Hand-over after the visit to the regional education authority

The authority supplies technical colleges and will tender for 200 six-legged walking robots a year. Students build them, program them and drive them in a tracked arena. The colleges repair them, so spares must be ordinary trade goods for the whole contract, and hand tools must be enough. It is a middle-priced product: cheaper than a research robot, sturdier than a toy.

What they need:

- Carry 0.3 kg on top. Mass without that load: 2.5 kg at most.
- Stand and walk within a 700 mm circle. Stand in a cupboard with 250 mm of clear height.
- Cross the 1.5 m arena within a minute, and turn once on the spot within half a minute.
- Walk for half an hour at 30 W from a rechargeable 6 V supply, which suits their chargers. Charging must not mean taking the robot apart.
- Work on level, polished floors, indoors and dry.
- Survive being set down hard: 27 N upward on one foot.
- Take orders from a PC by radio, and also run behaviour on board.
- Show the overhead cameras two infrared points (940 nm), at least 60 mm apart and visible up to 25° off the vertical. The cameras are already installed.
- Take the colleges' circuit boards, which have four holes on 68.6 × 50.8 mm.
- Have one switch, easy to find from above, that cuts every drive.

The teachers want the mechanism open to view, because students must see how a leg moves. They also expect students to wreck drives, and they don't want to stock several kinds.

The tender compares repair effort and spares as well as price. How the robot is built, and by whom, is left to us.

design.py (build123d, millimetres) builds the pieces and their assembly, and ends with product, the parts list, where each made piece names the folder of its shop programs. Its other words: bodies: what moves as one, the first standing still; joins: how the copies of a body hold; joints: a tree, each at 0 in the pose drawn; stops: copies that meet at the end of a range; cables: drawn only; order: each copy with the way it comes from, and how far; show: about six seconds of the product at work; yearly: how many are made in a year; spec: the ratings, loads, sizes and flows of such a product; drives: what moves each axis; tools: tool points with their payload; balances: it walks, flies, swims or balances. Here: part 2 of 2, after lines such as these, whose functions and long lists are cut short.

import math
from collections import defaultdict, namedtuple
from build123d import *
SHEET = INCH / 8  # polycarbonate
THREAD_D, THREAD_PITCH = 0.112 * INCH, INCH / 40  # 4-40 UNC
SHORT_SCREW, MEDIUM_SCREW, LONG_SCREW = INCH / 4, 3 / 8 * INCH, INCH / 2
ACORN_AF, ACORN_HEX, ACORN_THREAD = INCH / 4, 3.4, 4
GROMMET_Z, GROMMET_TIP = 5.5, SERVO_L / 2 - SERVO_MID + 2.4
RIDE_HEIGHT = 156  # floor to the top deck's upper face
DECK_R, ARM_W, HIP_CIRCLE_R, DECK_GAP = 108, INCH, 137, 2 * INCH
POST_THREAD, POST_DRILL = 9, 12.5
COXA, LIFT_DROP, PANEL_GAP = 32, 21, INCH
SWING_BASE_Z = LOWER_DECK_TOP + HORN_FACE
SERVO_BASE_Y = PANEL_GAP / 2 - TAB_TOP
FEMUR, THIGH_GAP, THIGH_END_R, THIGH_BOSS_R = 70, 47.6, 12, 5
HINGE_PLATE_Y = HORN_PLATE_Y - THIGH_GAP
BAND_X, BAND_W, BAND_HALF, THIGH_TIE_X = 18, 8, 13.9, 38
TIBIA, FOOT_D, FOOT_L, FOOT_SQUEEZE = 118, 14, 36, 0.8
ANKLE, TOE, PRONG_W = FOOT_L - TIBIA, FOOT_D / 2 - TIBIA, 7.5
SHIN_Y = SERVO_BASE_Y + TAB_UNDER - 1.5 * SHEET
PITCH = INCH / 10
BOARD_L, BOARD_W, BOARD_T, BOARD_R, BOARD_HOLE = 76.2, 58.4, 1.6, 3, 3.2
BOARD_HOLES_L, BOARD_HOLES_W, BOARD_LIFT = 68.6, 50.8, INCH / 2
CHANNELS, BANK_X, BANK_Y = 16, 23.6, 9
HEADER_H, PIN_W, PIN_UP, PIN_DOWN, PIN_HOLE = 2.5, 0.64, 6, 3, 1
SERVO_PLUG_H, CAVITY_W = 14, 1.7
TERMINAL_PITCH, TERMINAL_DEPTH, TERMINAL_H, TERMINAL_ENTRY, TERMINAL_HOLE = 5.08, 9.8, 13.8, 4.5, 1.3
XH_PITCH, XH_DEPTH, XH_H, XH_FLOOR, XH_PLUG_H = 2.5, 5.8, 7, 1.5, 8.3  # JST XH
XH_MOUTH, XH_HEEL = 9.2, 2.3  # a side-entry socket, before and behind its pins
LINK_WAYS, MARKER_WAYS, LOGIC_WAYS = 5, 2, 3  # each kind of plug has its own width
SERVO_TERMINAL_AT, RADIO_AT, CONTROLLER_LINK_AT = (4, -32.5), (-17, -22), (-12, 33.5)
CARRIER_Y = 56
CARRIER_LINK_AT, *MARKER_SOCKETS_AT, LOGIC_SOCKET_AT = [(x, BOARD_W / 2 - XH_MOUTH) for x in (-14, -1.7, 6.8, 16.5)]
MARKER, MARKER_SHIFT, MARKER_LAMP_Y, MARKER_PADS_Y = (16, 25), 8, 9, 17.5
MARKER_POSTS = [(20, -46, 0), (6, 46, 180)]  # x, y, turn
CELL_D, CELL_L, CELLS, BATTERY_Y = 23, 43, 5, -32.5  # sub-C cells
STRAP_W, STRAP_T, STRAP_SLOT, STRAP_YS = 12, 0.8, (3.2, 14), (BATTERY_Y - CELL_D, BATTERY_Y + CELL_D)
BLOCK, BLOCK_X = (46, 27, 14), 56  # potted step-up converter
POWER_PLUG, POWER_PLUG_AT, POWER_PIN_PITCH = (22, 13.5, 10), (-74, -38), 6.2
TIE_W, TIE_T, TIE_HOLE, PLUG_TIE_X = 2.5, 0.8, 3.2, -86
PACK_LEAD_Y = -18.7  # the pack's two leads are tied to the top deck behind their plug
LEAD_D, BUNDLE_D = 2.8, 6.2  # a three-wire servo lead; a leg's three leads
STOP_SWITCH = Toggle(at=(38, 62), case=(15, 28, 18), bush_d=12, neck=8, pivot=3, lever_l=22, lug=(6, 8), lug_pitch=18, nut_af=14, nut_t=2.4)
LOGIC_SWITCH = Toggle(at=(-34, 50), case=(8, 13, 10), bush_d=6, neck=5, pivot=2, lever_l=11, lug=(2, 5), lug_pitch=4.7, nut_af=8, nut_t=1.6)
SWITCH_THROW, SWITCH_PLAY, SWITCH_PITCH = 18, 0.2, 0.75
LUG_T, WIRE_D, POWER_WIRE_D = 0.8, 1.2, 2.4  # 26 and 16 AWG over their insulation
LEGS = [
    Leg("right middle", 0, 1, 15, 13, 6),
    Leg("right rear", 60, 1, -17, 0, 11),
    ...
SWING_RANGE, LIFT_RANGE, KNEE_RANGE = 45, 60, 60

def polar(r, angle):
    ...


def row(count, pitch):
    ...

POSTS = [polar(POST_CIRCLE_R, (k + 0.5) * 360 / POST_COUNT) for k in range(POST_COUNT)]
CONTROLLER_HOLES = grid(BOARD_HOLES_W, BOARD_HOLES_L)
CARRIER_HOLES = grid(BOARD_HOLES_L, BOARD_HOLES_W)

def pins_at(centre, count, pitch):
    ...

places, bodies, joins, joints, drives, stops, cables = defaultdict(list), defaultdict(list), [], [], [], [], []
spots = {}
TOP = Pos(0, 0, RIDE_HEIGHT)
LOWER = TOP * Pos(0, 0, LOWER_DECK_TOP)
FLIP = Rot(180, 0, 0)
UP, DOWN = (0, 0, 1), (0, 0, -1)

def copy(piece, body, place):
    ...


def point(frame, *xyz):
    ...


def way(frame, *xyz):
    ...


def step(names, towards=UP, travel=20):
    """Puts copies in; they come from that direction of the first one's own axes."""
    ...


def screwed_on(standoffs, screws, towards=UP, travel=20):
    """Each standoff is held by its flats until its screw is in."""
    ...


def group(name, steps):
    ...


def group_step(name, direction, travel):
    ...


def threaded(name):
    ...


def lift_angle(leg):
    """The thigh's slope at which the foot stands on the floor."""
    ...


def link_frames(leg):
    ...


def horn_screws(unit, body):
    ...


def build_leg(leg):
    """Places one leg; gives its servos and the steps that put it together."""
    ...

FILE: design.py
def mount_board(piece, deck, holes):
    """A board on four standoffs; gives it, the frame of its upper face, and the steps before and after it."""
    standoffs = [copy("Board standoff", "body", deck * Pos(x, y, 0)) for x, y in holes]
    below = [copy("Screw", "body", deck * Pos(x, y, -SHEET) * FLIP) for x, y in holes]
    face = deck * Pos(0, 0, BOARD_LIFT + BOARD_T)
    above = [copy("Short screw", "body", face * Pos(x, y, 0)) for x, y in holes]
    return copy(piece, "body", deck * Pos(0, 0, BOARD_LIFT)), face, screwed_on(standoffs, below), step(above)


def soldered(piece, board, place):
    name = copy(piece, "body", place)
    joins.append([name, board, "solder"])
    return name


def plugged(piece, socket, place):
    name = copy(piece, "body", place)
    joins.append([name, socket, "press"])  # held by spring contacts or a latch, and pulled by hand
    return name


# Lower deck
lower_deck = copy("Lower deck", "body", LOWER * Pos(0, 0, -SHEET))
posts = [copy("Deck post", "body", LOWER * Pos(x, y, 0)) for x, y in POSTS]
lower_screws = [copy("Screw", "body", LOWER * Pos(x, y, -SHEET) * FLIP) for x, y in POSTS]
battery = copy("Servo battery", "body", LOWER * Pos(0, BATTERY_Y, 0))
straps = [copy("Battery strap", "body", LOWER * Pos(0, y, 0)) for y in STRAP_YS]
joins.extend([strap, held, "tie"] for strap in straps for held in (battery, lower_deck))  # closed by hook and loop
carrier, CARRIER, carrier_feet, carrier_screws = mount_board("Carrier board", LOWER * Pos(0, CARRIER_Y, 0), CARRIER_HOLES)
carrier_sockets = [soldered(piece, carrier, CARRIER * Pos(*at)) for piece, at in (
    ("Carrier link socket", CARRIER_LINK_AT), *[("Marker socket", at) for at in MARKER_SOCKETS_AT], ("Logic socket", LOGIC_SOCKET_AT))]
IN_SIDE_SOCKET = Pos(0, XH_MOUTH - XH_H + XH_FLOOR, XH_DEPTH / 2) * Rot(-90, 0, 180)
carrier_plugs = [plugged(f"{kind} plug", socket, spots[socket] * IN_SIDE_SOCKET) for kind, socket in zip(("Link", "Marker", "Marker", "Logic"), carrier_sockets)]
carrier_link_plug, *marker_plugs, logic_plug = carrier_plugs
order = [{"put": [lower_deck]}, *screwed_on(posts, lower_screws), *carrier_feet,
         group("carrier", [{"put": [carrier]}, step(carrier_sockets)]), group_step("carrier", UP, 60), carrier_screws,
         step(battery, travel=60), *map(threaded, straps)]

# Legs
servos = {}
for leg in LEGS:
    servos[leg], steps = build_leg(leg)
    order += [*steps, group_step(f"{leg.name} leg", UP, 80), step(horn_screws(servos[leg][0], "body"))]

# Top deck
top_deck = copy("Top deck", "body", TOP * Pos(0, 0, -SHEET))
deck_bushes = [copy("Deck bush", "body", TOP * Pos(*polar(HIP_CIRCLE_R, leg.station), -SHEET)) for leg in LEGS]
joins.extend([bush, top_deck, "press"] for bush in deck_bushes)
top_steps = [{"put": [top_deck]}, step(deck_bushes, DOWN)]
switches = {}
for rail, piece, toggle in (("servo", "Stop switch", STOP_SWITCH), ("logic", "Switch", LOGIC_SWITCH)):
    panel = TOP * Pos(*toggle.at) * Rot(0, 0, -90)
    pivot = panel * Pos(0, 0, toggle.pivot)
    switch, lever = copy(f"{piece} body", "body", panel), copy(f"{piece} lever", f"{rail} switch lever", pivot * Rot(-SWITCH_THROW / 2, 0, 0))
    joints.append({"name": f"{rail} switch", "type": "hinge", "on": "body", "moves": f"{rail} switch lever", "at": pivot.position, "axis": way(panel, 1, 0, 0),
                   "range": [0, SWITCH_THROW], "holds_by": [switch, lever]})
    stops.extend({"joint": f"{rail} switch", "at": end, "between": [lever, switch]} for end in (0, SWITCH_THROW))
    top_steps += [step([switch, lever], DOWN, 35), step(copy(f"{piece} nut", "body", panel))]
    switches[toggle] = switch
controller, CONTROLLER, controller_feet, controller_screws = mount_board("Servo controller", TOP, CONTROLLER_HOLES)
banks = {side: soldered("Servo header", controller, CONTROLLER * Pos(side * BANK_X, BANK_Y)) for side in (1, -1)}
radio_header = soldered("Radio header", controller, CONTROLLER * Pos(*RADIO_AT))
servo_terminal = soldered("Screw terminal", controller, CONTROLLER * Pos(*SERVO_TERMINAL_AT))
controller_link = soldered("Link socket", controller, CONTROLLER * Pos(*CONTROLLER_LINK_AT))
controller_link_plug = plugged("Link plug", controller_link, spots[controller_link] * Pos(0, 0, XH_FLOOR))
radio = plugged("Radio module", radio_header, spots[radio_header] * Pos(0, 0, HEADER_H))
top_steps += [*controller_feet, group("controller", [{"put": [controller]}, step([*banks.values(), radio_header, servo_terminal, controller_link])]),
              group_step("controller", UP, 30), controller_screws]
markers = []
for k, (x, y, turn) in enumerate(MARKER_POSTS, 1):
    post = TOP * Pos(x, y, 0) * Rot(0, 0, turn)
    marker = copy("Marker board", "body", post * Pos(0, 0, PANEL_GAP))
    lamp = soldered("Infrared lamp", marker, spots[marker] * Pos(0, MARKER_LAMP_Y, BOARD_T))
    top_steps += [step(copy("Spacer bar", "body", post)), step(copy("Screw", "body", post * Pos(0, 0, -SHEET) * FLIP)),
                  group(f"marker {k}", [{"put": [marker]}, step(lamp)]), group_step(f"marker {k}", UP, 20),
                  step(copy("Screw", "body", spots[marker] * Pos(0, 0, BOARD_T)))]
    markers.append(marker)
block = copy("Logic converter", "body", TOP * Pos(BLOCK_X, 0, 0))
block_tie = copy("Block tie", "body", spots[block] * Rot(0, 0, 90))
power_plug = copy("Battery plug", "body", TOP * Pos(*POWER_PLUG_AT))
power_socket = plugged("Battery socket", power_plug, spots[power_plug])
plug_tie = copy("Plug tie", "body", TOP * Pos(PLUG_TIE_X, POWER_PLUG_AT[1]) * Rot(0, 0, 90))
pack_lead_tie = copy("Pack lead tie", "body", TOP * Pos(PLUG_TIE_X, PACK_LEAD_Y) * Rot(0, 0, 90))
joins.extend([[block_tie, block, "tie"], [plug_tie, power_plug, "tie"], *[[tie, top_deck, "tie"] for tie in (block_tie, plug_tie, pack_lead_tie)]])
servo_plugs = {leg: [plugged("Servo plug", banks[leg.hand], spots[banks[leg.hand]] * Pos(0, row(CHANNELS, PITCH)[leg.channel + k], HEADER_H) * Rot(0, 0, 90 - 90 * leg.hand))
                     for k in range(3)] for leg in LEGS}
order += [group("top deck", top_steps), group_step("top deck", UP, 40),
          step([copy("Screw", "body", TOP * Pos(x, y, 0)) for x, y in POSTS]), step(carrier_plugs, travel=30), step(controller_link_plug), step(radio),
          *[step([plugs[k] for plugs in servo_plugs.values()]) for k in range(3)],
          step(block), threaded(block_tie), step(power_plug), threaded(plug_tie), threaded(pack_lead_tie),
          step(power_socket, (1, 0, 0), 12)]


# ---------------------------------------------------------------- wiring

def headings(points, first, last):
    """The direction of a cable at each of its points."""
    inner = [((b - a).normalized() + (c - b).normalized()).normalized() for a, b, c in zip(points, points[1:], points[2:])]
    return [first, *inner, last]


def wire(d, colour, route, first, last):
    """route: (body, point) or (body, point, direction) from end to end; first and last: its direction at the two ends. Without a colour it is bare."""
    points = [p for _, p, *_ in route]
    through = [[body, p, own[0] if own else heading] for (body, p, *own), heading in zip(route, headings(points, Vector(first), Vector(last)))]
    cables.append({"d": d, "finish": f"{colour} plastic" if colour else "copper", "through": through})


def strands(points, tangents, side, count, lay):
    """Lines that run beside a route, evenly round it; the first lies toward side at the route's end."""
    sides = []
    for tangent in tangents[::-1]:
        side = (side - tangent * side.dot(tangent)).normalized()
        sides.insert(0, side)
    return [[p + side.rotate(Axis((0, 0, 0), tangent), 360 * k / count) * lay for p, side, tangent in zip(points, sides, tangents)] for k in range(count)]


def lead(colours, route, first, last, ends, start=None, inside=0):
    """Wires laid together along one route; they fan out to their own terminals at ends, and at start if it is given.
    inside: how far they run on into a plug."""
    points = [p for _, p in route]
    tangents = headings(points, Vector(first), Vector(last))
    lay = WIRE_D / 2 / math.sin(math.pi / len(colours))
    for k, strand in enumerate(strands(points, tangents, ends[0] - points[-1], len(colours), lay)):
        strand[0], strand[-1] = start[k] if start else strand[0], ends[k]
        through = [[body, p, tangent] for (body, _), p, tangent in zip(route, strand, tangents)]
        if inside:
            through.append([route[-1][0], ends[k] + tangents[-1] * inside, tangents[-1]])
        cables.append({"d": WIRE_D, "finish": f"{colours[k]} plastic", "through": through})


def on_body(*points):
    return [("body", point(TOP, *p)) for p in points]


# From the gap between two posts, through a window of the top deck, to the middle; given for the right side's stations
WAYS_IN = {
    0: [(97, -56, -35), (80, -43, -27), (66, -27, -7), (59, -20, 14), (49, -9, 35)],
    60: [(97, 56, -35), (80, 46, -27), (65, 36, -7), (58, 32, 14), (49, 27, 35)],
    300: [(12, -110, -24), (11, -90, -20), (10, -71, -9), (7, -57, 14), (5, -40, 36), (8, -24, 46)],
}
FREE_LEAD = {0: 84, 60: 84, 300: 70}  # from the hip block to the way in: enough for the whole swing, and a little more
LOOP_RISE = {1: -0.4, -1: 1.4}  # the loops droop on the right and arch up on the left
KNEE_DROOP = {0: 112, 60: 120, 300: 112}  # a right knee's lead hangs so far below the top deck: enough for all three joints at full stretch
# A left knee's lead has 73 mm from its grommet to the thigh tie; the knee at full stretch takes 67 of them in bends of three diameters
KNEE_SAG = 0.2  # the spare hangs under the knee, so much deeper for each degree that the knee has yet to stretch


def servo_leads(leg):
    hip, thigh, shin = link_frames(leg)
    station = leg.station if leg.hand > 0 else (180 - leg.station) % 360
    way_in = [point(TOP, leg.hand * x, y, z) for x, y, z in WAYS_IN[station]]

    def on(link, frame, *points):
        return [(f"{leg.name} {link}", point(frame, x, leg.hand * y, z)) for x, y, z in points]

    def with_slack(route, length):
        """Ends a route in a loop of that length, which stands out beside the hip."""
        body, start = route[-1]
        chord, outward = way_in[0] - start, way(TOP * Rot(0, 0, leg.station), 1, -leg.hand, LOOP_RISE[leg.hand])
        aside = (outward - chord * outward.dot(chord) / chord.length ** 2).normalized()
        return route + [(body, start + chord / 2 + aside * math.sqrt(length ** 2 - chord.length ** 2) / 2)]

    grommet_y, on_plate, free = SERVO_BASE_Y + GROMMET_Z, HINGE_PLATE_Y + LEAD_D / 2, FREE_LEAD[station]
    from_swing = on("hip", hip, (GROMMET_TIP, 0, SWING_BASE_Z - GROMMET_Z), (18.4, -4.6, -20.4), (14.5, -10, -27), (10, -19, -33), (8, -27, -38))
    from_lift = on("hip", hip, (COXA, grommet_y, GROMMET_TIP - LIFT_DROP), (30.7, -10.5, -4.8), (27.2, -10, -3.2), (23.6, -9.4, -5),
                   (21.4, -9, -9), (16.5, -9, -15), (11, -14.5, -21), (9, -27, -30))
    from_knee = on("shin", shin, (0, grommet_y, -GROMMET_TIP))
    if leg.hand > 0:  # the knee's lead hangs in one loop
        low = -KNEE_DROOP[station]
        from_knee += on("shin", shin, (-2, -13, -24)) + on("hip", hip, (81, -21, low + 18), (49, -24, low), (14, -32, low + 11), (-15, -41, -66))
    else:  # it hangs in a loop under the knee, and rises past the lower standoff to its tie on the thigh
        sag = KNEE_SAG * (KNEE_RANGE - leg.shin + lift_angle(leg))
        from_knee += on("thigh", shin, (-5, -11.5, -20 - sag), (-17, -14, -19 - sag))
        from_knee += on("thigh", thigh, (52.5, -18, -10), (48.5, on_plate, -5), (THIGH_TIE_X + 4, on_plate, -0.4), (THIGH_TIE_X - 2, on_plate, -0.6),
                        (31.5, on_plate, -7), (30, on_plate, -16), (26, on_plate - 6, -26))
        from_knee = with_slack(from_knee + on("hip", hip, (34, -30, -60)), free + 24)
    routes = [with_slack(from_swing, free), with_slack(from_lift, free), from_knee]
    tangents = headings(way_in, (way_in[1] - way_in[0]).normalized(), (way_in[-1] - way_in[-2]).normalized())
    lanes = strands(way_in, tangents, Vector(0, -1, 0), 3, (BUNDLE_D - LEAD_D) / 2)
    for k, (unit, route, lane, plug) in enumerate(zip(servos[leg], routes, lanes, servo_plugs[leg])):
        mouth = point(spots[plug], 0, 0, SERVO_PLUG_H)
        arch = mouth + Vector(math.copysign(7, way_in[-1].X - mouth.X), 0, 11 + k)
        poles = [point(spots[plug], x, 0, SERVO_PLUG_H) for x in row(3, PITCH)[::-1]]
        lead(("black", "red", "#d8a818"), route + [("body", p) for p in (*lane, arch, mouth)], way(spots[unit.case], 1, 0, 0), DOWN, poles,
             inside=SERVO_PLUG_H - PIN_UP)
    for k in (1, 3):
        order.append(threaded(copy("Lead tie", "body", Plane(way_in[k], x_dir=tangents[k].cross(Vector(UP)) * leg.hand, z_dir=tangents[k]).location)))


def terminal_entry(terminal, pole):
    return "body", point(spots[terminal], row(2, TERMINAL_PITCH)[pole], 2 - TERMINAL_DEPTH / 2, TERMINAL_ENTRY)


def switch_lug(toggle, pole):
    """The edge of a lug, toward the front; pole 0 is the left one."""
    return "body", point(spots[switches[toggle]], toggle.lug[0] / 2, row(2, toggle.lug_pitch)[pole], -SHEET - toggle.case[2] - toggle.lug[1] / 2)


def power_pole(side, pole, down=0):
    return "body", point(spots[power_plug], side * POWER_PLUG[0], row(2, POWER_PIN_PITCH)[pole], POWER_PLUG[2] / 2 - down)


def u_turn(start, end, bulge):
    """Half an ellipse that stands out to the left between two points of a route."""
    (body, a), (_, b) = start, end
    across, out = (a - b) / 2, Vector(-bulge, 0, 0)
    return [(body, (a + b) / 2 + across * cos + out * sin, (out * cos - across * sin).normalized()) for cos, sin in (polar(1, k * 30) for k in range(7))]


def xh_poles(plug, ways):
    return [point(spots[plug], x, 0, XH_PLUG_H) for x in row(ways, XH_PITCH)]


def rear_loop(plug, aside=0):
    """Down past the rear posts and forward into one of the carrier's plugs, with slack to pull it."""
    return [("body", point(spots[plug], aside, up, XH_PLUG_H + out)) for up, out in ((23, -4), (21, 8), (11, 14), (1, 9), (0, 0))]


for leg in LEGS:
    servo_leads(leg)

RIGHT, LEFT, BACK, FRONT = (1, 0, 0), (-1, 0, 0), (0, 1, 0), (0, -1, 0)
# The pack's leads are always live: they rise inside the posts, through the front left window, and turn into their plug on top of the deck
for pole, (colour, bulge) in enumerate((("black", 10.5), ("red", 7.8))):
    y, cell_y = PACK_LEAD_Y - row(2, POWER_WIRE_D)[pole], -row(2, POWER_PIN_PITCH)[pole]
    rise = on_body((-42, cell_y - 28, -37), (-60, y - 3, -21), (-68, y - 1, -7), (-73.5, y, -1))
    *tied, turn = on_body(*[(x, y, POWER_WIRE_D / 2) for x in (PLUG_TIE_X + 6, PLUG_TIE_X, POWER_PLUG_AT[0] - POWER_PLUG[0])])
    wire(POWER_WIRE_D, colour, [("body", point(spots[battery], -CELL_L / 2, cell_y, CELL_D / 2)), *rise, *tied, *u_turn(turn, power_pole(-1, pole), bulge)], LEFT, RIGHT)
wire(POWER_WIRE_D, "black", [power_pole(1, 0), *on_body((-40, -46, 4), (-22, -49, 4), (-6, -50, 8), (1, -45, 15)), terminal_entry(servo_terminal, 0)], RIGHT, BACK)
wire(POWER_WIRE_D, "red", [power_pole(1, 1), *on_body((-40, -37, 8), (-25, -53, 9), (-17, -63, 1), (-8, -60, -15), (16, -40, -25), (28, 0, -26), (29, 35, -25)),
                           switch_lug(STOP_SWITCH, 0)], RIGHT, BACK)
wire(POWER_WIRE_D, "red", [switch_lug(STOP_SWITCH, 1), *on_body((46, 35, -25), (41, 0, -25), (36, -44, -24), (22, -60, -13), (18, -59, 1), (10, -49, 13)),
                           terminal_entry(servo_terminal, 1)], FRONT, BACK)

# The step-up converter is fed from the battery socket, ahead of the stop switch, by two leads under the controller
for pole, colour in enumerate(("black", "red")):
    y = row(2, POWER_PIN_PITCH)[pole]
    wire(POWER_WIRE_D, colour, [power_pole(1, pole, 2.8), *on_body((-34, y - 28, 3), (0, y - 7, 4)),
                                ("body", point(spots[block], -BLOCK[0] / 2, y, BLOCK[2] / 2))], RIGHT, RIGHT)
# Its white twin lead arches over the deck into the front right window
to_converter = [*[point(TOP, *p) for p in ((36, 0, -13), (50, -30, -13), (63, -42, -7), (74, -42, 4), (84, -33, 9), (88, -20, 9))],
                point(spots[block], BLOCK[0] / 2, -9, BLOCK[2] / 2)]
converter_plus, converter_minus = ([("body", p) for p in strand[::-1]] for strand in strands(
    to_converter, headings(to_converter, Vector(FRONT), Vector(LEFT)), Vector(UP), 2, WIRE_D / 2))
logic_minus, _, logic_plus = (("body", p) for p in xh_poles(logic_plug, LOGIC_WAYS))
minus_loop, plus_loop = (rear_loop(logic_plug, aside)[:-1] for aside in row(2, 2 * XH_PITCH))
wire(WIRE_D, "white", [*converter_minus, *on_body((21, 40, -13), (19, 66, -13)), *minus_loop, logic_minus], RIGHT, FRONT)
wire(WIRE_D, "white", [*converter_plus, *on_body((5, 22, -11), (-24, 30, -13), (-31, 40, -15.5)), switch_lug(LOGIC_SWITCH, 1)], RIGHT, BACK)
wire(WIRE_D, "red", [switch_lug(LOGIC_SWITCH, 0), *on_body((-35, 40, -19), (-22, 36, -22), (2, 44, -21), (13, 62, -16)), *plus_loop, logic_plus], FRONT, FRONT)

link_down = on_body((-12, 42, 35), (-15, 58, 27), (-17, 71, 7), (-16, 75, -6))
lead(("red", "black", "white", "#2c6238", "#25335e"), [("body", point(spots[controller_link_plug], 0, 0, XH_PLUG_H)), *link_down, *rear_loop(carrier_link_plug)],
     UP, FRONT, xh_poles(carrier_link_plug, LINK_WAYS), xh_poles(controller_link_plug, LINK_WAYS))
# A marker's lead is soldered in from below and passes its post under the board, so that nothing lies between the lamp and the cameras
MARKER_ROUTES = [[(22, -34, 19.5), (27, -45, 19.5), (16, -60, 16), (18, -66, -4), (14, -54, -17), (12, -30, -17), (0, 30, -16), (-1, 62, -14)],
                 [(7.5, 34.5, 19), (12.5, 44, 19), (11, 60, 17), (5, 73, 4), (6, 76, -7)]]
for marker, plug, way_down in zip(markers, marker_plugs, MARKER_ROUTES):
    pads = [point(spots[marker], x, y, 0) for x, y in pins_at((0, MARKER_PADS_Y), MARKER_WAYS, PITCH)]
    lead(("red", "black"), [("body", (pads[0] + pads[1]) / 2), *on_body(*way_down), *rear_loop(plug)], DOWN, FRONT, xh_poles(plug, MARKER_WAYS), pads)


# ---------------------------------------------------------------- gait

# It walks with its feet tucked in and lifts one pair of opposite legs at a time. With its payload a foot then carries an estimated 7.1 N at most.
# On a slippery floor the lift stays within its lasting 0.25 N m, but the knee needs 0.27 N m.
# In the splayed pose the rubber feet must grip (friction 0.4), so that lift and knee share the load: 0.16 N m standing, 0.23 N m stepping in.
STANCE, STRIDE, TURN, STEP_HEIGHT, BEAT = 69, 22, 12, 24, 0.32  # from swing axis to foot; mm and degrees while a foot is down; seconds
FIRST_LIFT = 10  # degrees: a splayed foot leaves the floor before it is drawn in
PAIRS = [(LEGS[k], LEGS[k + 3]) for k in (2, 0, 1)]  # opposite legs, the most splayed first
Stride = namedtuple("Stride", "forward turn")
REST, AHEAD, ROUND = Stride(0, 0), Stride(STRIDE / 2, 0), Stride(0, TURN / 2)  # what the body gains in one beat


def reach(leg, offset, up):
    """Joint values that put the foot so far from its resting place, and so far above the floor."""
    x, y = (foot - hip for foot, hip in zip(polar(HIP_CIRCLE_R + STANCE, leg.station + offset.turn), polar(HIP_CIRCLE_R, leg.station)))
    y -= offset.forward
    radial = math.sqrt(x * x + y * y - SHIN_Y ** 2)
    swing = (math.degrees(math.atan2(y, x) - math.atan2(leg.hand * SHIN_Y, radial)) - leg.station + 180) % 360 - 180
    out, drop = radial - COXA, RIDE_HEIGHT - LIFT_DROP - FOOT_D / 2 - up
    span = math.hypot(out, drop)
    lift = math.degrees(math.acos((FEMUR ** 2 + span ** 2 - TOE ** 2) / (2 * FEMUR * span)) - math.atan2(drop, out))
    knee = math.degrees(math.acos((FEMUR ** 2 + TOE ** 2 - span ** 2) / (2 * FEMUR * -TOE))) - 90
    return {f"{leg.name} swing": swing - leg.swing, f"{leg.name} lift": lift - lift_angle(leg), f"{leg.name} knee": knee - leg.shin + lift_angle(leg)}


def pose(offsets, lifted, seconds):
    move = {name: value for pair, offset in offsets.items() for leg in pair for name, value in reach(leg, offset, STEP_HEIGHT if pair is lifted else 0).items()}
    return {"move": move, "seconds": seconds}


def middle(a, b):
    return Stride(*((u + v) / 2 for u, v in zip(a, b)))


def walk(gains):
    """The pairs step in one by one. Then at each beat one of them swings ahead, while the other two move the body on."""
    offsets, moves = dict(zip(PAIRS, (Stride(-gains[0].forward, -gains[0].turn), REST, gains[0]))), []
    for pair in PAIRS:
        raised = {"move": {f"{leg.name} lift": FIRST_LIFT for leg in pair}, "seconds": BEAT / 2}
        moves += [raised, pose({pair: offsets[pair]}, pair, BEAT), pose({pair: offsets[pair]}, None, BEAT / 2)]
    for k, (gain, *coming) in enumerate(zip(gains, gains[1:] + [REST], gains[2:] + [REST, REST])):
        lifted = PAIRS[k % len(PAIRS)]
        after = {pair: middle(*coming) if pair is lifted else Stride(*(u - v for u, v in zip(offset, gain))) for pair, offset in offsets.items()}
        moves += [pose({pair: middle(offsets[pair], after[pair]) for pair in PAIRS}, lifted, BEAT / 2), pose(after, None, BEAT / 2)]
        offsets = after
    return moves


show = walk(9 * [AHEAD] + 2 * [REST] + 4 * [ROUND] + 2 * [REST])


def copies(piece):
    shape = globals()["make_" + piece.lower().replace(" ", "_")]()
    return [place * shape for place in places[piece]]


if __name__ == "__main__":
    assembly = Compound(children=[
        *copies("Top deck"),  # Top deck
        *copies("Lower deck"),  # Lower deck
        *copies("Hip main panel"),  # Hip main panel
        *copies("Hip rear panel"),  # Hip rear panel
        *copies("Thigh horn plate"),  # Thigh horn plate
        *copies("Thigh hinge plate"),  # Thigh hinge plate
        *copies("Shin plate"),  # Shin plate
        *copies("Upper shin spacer"),  # Upper shin spacer
        *copies("Lower shin spacer"),  # Lower shin spacer
        *copies("Deck post"),  # Deck post
        *copies("Thigh standoff"),  # Thigh standoff
        *copies("Spacer bar"),  # Spacer bar
        *copies("Board standoff"),  # Board standoff
        *copies("Thigh bush"),  # Thigh bush
        *copies("Deck bush"),  # Deck bush
        *copies("Hinge"),  # Hinge
        *copies("Servo bracket"),  # Servo bracket
        *copies("Tape pad"),  # Tape pad
        *copies("Foot"),  # Foot
        *copies("Servo controller"),  # Servo controller
        *copies("Carrier board"),  # Carrier board
        *copies("Marker board"),  # Marker board
        *copies("Servo case"),  # Servo case
        *copies("Servo output"),  # Servo output
        *copies("Servo horn"),  # Servo horn
        *copies("Spline screw"),  # Spline screw
        *copies("Horn screw"),  # Horn screw
        *copies("Short screw"),  # Short screw
        *copies("Screw"),  # Screw
        *copies("Shin screw"),  # Shin screw
        *copies("Acorn nut"),  # Acorn nut
        *copies("Push rivet"),  # Push rivet
        *copies("Servo header"),  # Servo header
        *copies("Radio header"),  # Radio header
        *copies("Servo plug"),  # Servo plug
        *copies("Radio module"),  # Radio module
        *copies("Screw terminal"),  # Screw terminal
        *copies("Link socket"),  # Link socket
        *copies("Carrier link socket"),  # Carrier link socket
        *copies("Link plug"),  # Link plug
        *copies("Marker socket"),  # Marker socket
        *copies("Marker plug"),  # Marker plug
        *copies("Logic socket"),  # Logic socket
        *copies("Logic plug"),  # Logic plug
        *copies("Infrared lamp"),  # Infrared lamp
        *copies("Servo battery"),  # Servo battery
        *copies("Logic converter"),  # Logic converter
        *copies("Battery plug"),  # Battery plug
        *copies("Battery socket"),  # Battery socket
        *copies("Stop switch body"),  # Stop switch body
        *copies("Stop switch lever"),  # Stop switch lever
        *copies("Stop switch nut"),  # Stop switch nut
        *copies("Switch body"),  # Switch body
        *copies("Switch lever"),  # Switch lever
        *copies("Switch nut"),  # Switch nut
        *copies("Battery strap"),  # Battery strap
        *copies("Thigh band"),  # Thigh band
        *copies("Thigh tie"),  # Thigh tie
        *copies("Lead tie"),  # Lead tie
        *copies("Block tie"),  # Block tie
        *copies("Plug tie"),  # Plug tie
        *copies("Pack lead tie"),  # Pack lead tie
    ])


def made(material, finish):
    return {"material": material, "finish": finish}


def thread(male, start, end, d=THREAD_D, pitch=THREAD_PITCH):
    return {"male": male, "d": d, "pitch": pitch, "from": [0, 0, start], "to": [0, 0, end]}


def bought(name, material, finish, grams, **more):
    return {"bought": name, "material": material, "finish": finish, "grams": grams, **more}


def cap_screw(size, length, grams):
    """It runs in freely and clamps with 175 N at 0.1 N m. No thread lock: that cracks polycarbonate."""
    return bought(f"socket head cap screw 4-40 UNC x {size} inch", "steel", "blackened steel", grams, threads=[thread(True, 0, -length)])


def standoff(size, material, finish, length, grams):
    threads = [thread(False, 0, POST_THREAD), thread(False, length, length - POST_THREAD)] if length > 2 * POST_THREAD else [thread(False, length, 0)]
    return bought(f"hexagon standoff {size} inch, 4-40 UNC female at both ends", material, finish, grams, threads=threads)


def toggle_thread(toggle, male):
    return [thread(male, *((toggle.neck, -SHEET) if male else (0, toggle.nut_t)), toggle.bush_d, SWITCH_PITCH)]


YELLOW, BLACK, WHITE = "#ecd02c plastic", "black plastic", "white plastic"
SERVO = "standard hobby servo HS-475HB, 6 V 0.8 A, 0.54 N m, with 450 mm lead"
STOP = "toggle switch, one pole, makes and breaks 20 A at 28 V DC, M12 bush, with detent"
SWITCH = "miniature toggle switch MTS-101, one pole of 5 A 28 V DC, with detent"
POWER_PAIR = "two-pole battery connector 15 A, Tamiya type"
MADE = {
    **{name: made("PC", YELLOW) for name in ("Top deck", "Lower deck", "Hip main panel", "Hip rear panel", "Thigh horn plate", "Thigh hinge plate",
                                             "Shin plate", "Upper shin spacer", "Lower shin spacer")},
    "Thigh bush": made("acetal (POM)", BLACK),
    "Deck bush": made("acetal (POM)", BLACK),
    "Hinge": made("PC", BLACK),
    "Servo bracket": made("PA6-GF30", BLACK),
    "Tape pad": made("foam", "dark grey foam"),  # double-sided foam tape
    "Foot": made("rubber NR", "black rubber"),
    **{name: made("FR4", "green plastic") for name in ("Servo controller", "Carrier board", "Marker board")},
}

product = {
    "name": "Six-legged round-body walking robot",
    "yearly": 200,
    "pieces": {
        **{name: {"folder": name.lower().replace(" ", "_"), **piece} for name, piece in MADE.items()},
        "Servo case": bought(SERVO, "PA6", BLACK, 39),
        "Servo output": bought(SERVO, "PA6", BLACK, 1),
        "Servo horn": bought("round servo horn 24 mm with centre collar, 24T spline", "PA6", BLACK, 1.5),
        "Spline screw": {"bought": "TAPPING 2.9x6.5", "finish": "blackened steel"},
        "Horn screw": {"bought": "TAPPING 2.2x8"},  # No. 2 x 5/16 inch: full thread through the whole horn
        "Short screw": cap_screw("1/4", SHORT_SCREW, 0.6),
        "Screw": cap_screw("3/8", MEDIUM_SCREW, 0.7),
        "Shin screw": cap_screw("1/2", LONG_SCREW, 0.8),
        "Deck post": standoff("3/16 x 2", "aluminium 6061-T6", "black anodised", DECK_GAP, 2.3),
        "Thigh standoff": standoff("3/16 x 1-7/8", "aluminium 6061-T6", "black anodised", THIGH_GAP, 2.2),
        "Spacer bar": standoff("1/4 x 1", "PA6", BLACK, PANEL_GAP, 0.9),
        "Board standoff": standoff("1/4 x 1/2", "aluminium 6061-T6", "aluminium", BOARD_LIFT, 1),
        "Acorn nut": bought("steel acorn nut 4-40 UNC", "steel", "blackened steel", 0.9, threads=[thread(False, 0, ACORN_THREAD)]),
        "Push rivet": bought("nylon push rivet 4 mm, grip 5.5 to 6", "PA6", BLACK, 0.2, flexible=True),
        "Servo header": bought("pin header 3 x 16, 2.54 mm, 3 A a pin", "PBT-GF30", BLACK, 3),
        "Radio header": bought("pin header 1 x 4, 2.54 mm", "PBT-GF30", BLACK, 0.3),
        "Servo plug": bought("servo plug, 3 poles, 2.54 mm, 3 A", "PA6", BLACK, 0.5),
        "Radio module": bought("Bluetooth serial radio module 3.3 V 50 mA, cased", "ABS", "#25335e plastic", 12),
        "Screw terminal": bought("screw terminal, 2 poles, 5.08 mm, 17.5 A", "PA6", "#2f6b4a plastic", 3),
        "Link socket": bought("JST XH socket, 5 poles, top entry", "PA6", WHITE, 0.5),
        "Carrier link socket": bought("JST XH socket, 5 poles, side entry", "PA6", WHITE, 0.6),
        "Link plug": bought("JST XH plug, 5 poles", "PA6", WHITE, 0.5),
        "Marker socket": bought("JST XH socket, 2 poles, side entry", "PA6", WHITE, 0.3),
        "Marker plug": bought("JST XH plug, 2 poles", "PA6", WHITE, 0.2),
        "Logic socket": bought("JST XH socket, 3 poles, side entry", "PA6", WHITE, 0.4),
        "Logic plug": bought("JST XH plug, 3 poles", "PA6", WHITE, 0.3),
        "Infrared lamp": bought("infrared LED 5 mm, 940 nm, 1.5 V 0.05 W", "PC", "clear", 0.3),
        "Servo battery": bought("NiMH battery pack 6 V 2.8 Ah, five sub-C cells, with 15 A resettable fuse", "steel", "#2c6238 plastic", 290),  # steel cans in a PVC sleeve
        "Logic converter": bought("potted step-up converter, 4.5 to 8 V in, 9 V 0.3 A out, with 1 A input fuse", "ABS", BLACK, 30),
        "Battery plug": bought(POWER_PAIR + ", plug", "PA6", WHITE, 3),
        "Battery socket": bought(POWER_PAIR + ", socket", "PA6", WHITE, 3),
        "Stop switch body": bought(STOP, "brass", "chrome", 20, threads=toggle_thread(STOP_SWITCH, True)),  # a brass bush on a plastic case
        "Stop switch lever": bought(STOP, "brass", "chrome", 4),
        "Stop switch nut": bought("panel nut M12 x 0.75", "brass", "chrome", 1.2, threads=toggle_thread(STOP_SWITCH, False)),
        "Switch body": bought(SWITCH, "brass", "chrome", 4, threads=toggle_thread(LOGIC_SWITCH, True)),  # a brass bush on a plastic case
        "Switch lever": bought(SWITCH, "brass", "chrome", 0.6),
        "Switch nut": bought("panel nut M6 x 0.75", "brass", "chrome", 0.4, threads=toggle_thread(LOGIC_SWITCH, False)),
        "Battery strap": bought("hook-and-loop strap 12 mm", "fabric", "black fabric", 1.5, flexible=True),
        "Thigh band": bought("hook-and-loop strap 8 mm", "fabric", "black fabric", 0.4, flexible=True),
        "Thigh tie": bought("nylon cable tie 2.5 x 100, clear", "PA6", "clear", 0.2, flexible=True),
        "Lead tie": bought("nylon cable tie 2.5 x 100, black", "PA6", BLACK, 0.2, flexible=True),
        "Block tie": bought("releasable nylon cable tie 2.5 x 150", "PA6", WHITE, 0.4, flexible=True),
        **{name: bought("releasable nylon cable tie 2.5 x 100", "PA6", WHITE, 0.3, flexible=True) for name in ("Plug tie", "Pack lead tie")},
    },
    "bodies": dict(bodies),
    "joins": joins,
    "joints": joints,
    "stops": stops,
    "drives": drives,
    "tools": [{"on": top_deck, "at": TOP.position, "payload_kg": 0.3}],
    "balances": True,
    # Servo rail: NiMH pack with its own fuse, 6 V, 5 A walking and 14.4 A with all servos stalled. It runs through the battery plug, where it is
    #   also charged, and the stop switch (20 A: it cuts every drive) to the controller's terminal, its 15 A fuse and its two banks of headers.
    # Logic rail: 9 V, 0.18 A, from a step-up converter that the battery socket feeds ahead of the stop switch. It runs through the logic switch
    #   and a keyed plug to the carrier's 0.5 A fuse and its 5 V regulator. The converter idles until the battery socket is pulled off.
    # The five-wire link takes the fused 9 V and the carrier's commands to the controller, and brings back the radio's orders and the
    #   controller's replies. The carrier's line is divided down to 3.3 V, and the radio sends it on to the PC; the other two are buffered,
    #   so that they can't feed a carrier that is off. The controller's 3.3 V regulator feeds its processor and the radio from whichever
    #   rail is higher, so both switches go off to shut it down.
    # Each servo holds its own driver and angle potentiometer; its three-wire lead (0 V, 6 V at 0.8 A, pulse), cut to length, goes to channels
    #   1 to 3 (front), 6 to 8 (middle) or 11 to 13 (rear) of its side's bank, counted from 0, in the order swing, lift, knee.
    # Each infrared marker takes 5 V at 30 mA from the carrier by a two-wire lead. There are no brakes and no fans.
    "cables": cables,
    # For a charge, the socket is pulled off the pack's plug, which stays tied to the deck with its leads. For a change, their two ties are
    #   released and the pack slides out at the front with one post unscrewed. The top deck comes off once those ties are released and the
    #   servo plugs, the battery plug and the carrier's four plugs are pulled; no wire is unscrewed.
    "order": order,
    "show": show,
    "spec": {"grams": 2150, "volts": 6, "watts": 30, "run_hours": 0.5,
             "loads": [{"on": "Foot-1", "newtons": 27, "way": UP}]},  # a foot set down hard, nearly four times the most it carries in walking; the decks take its moment as a couple
}
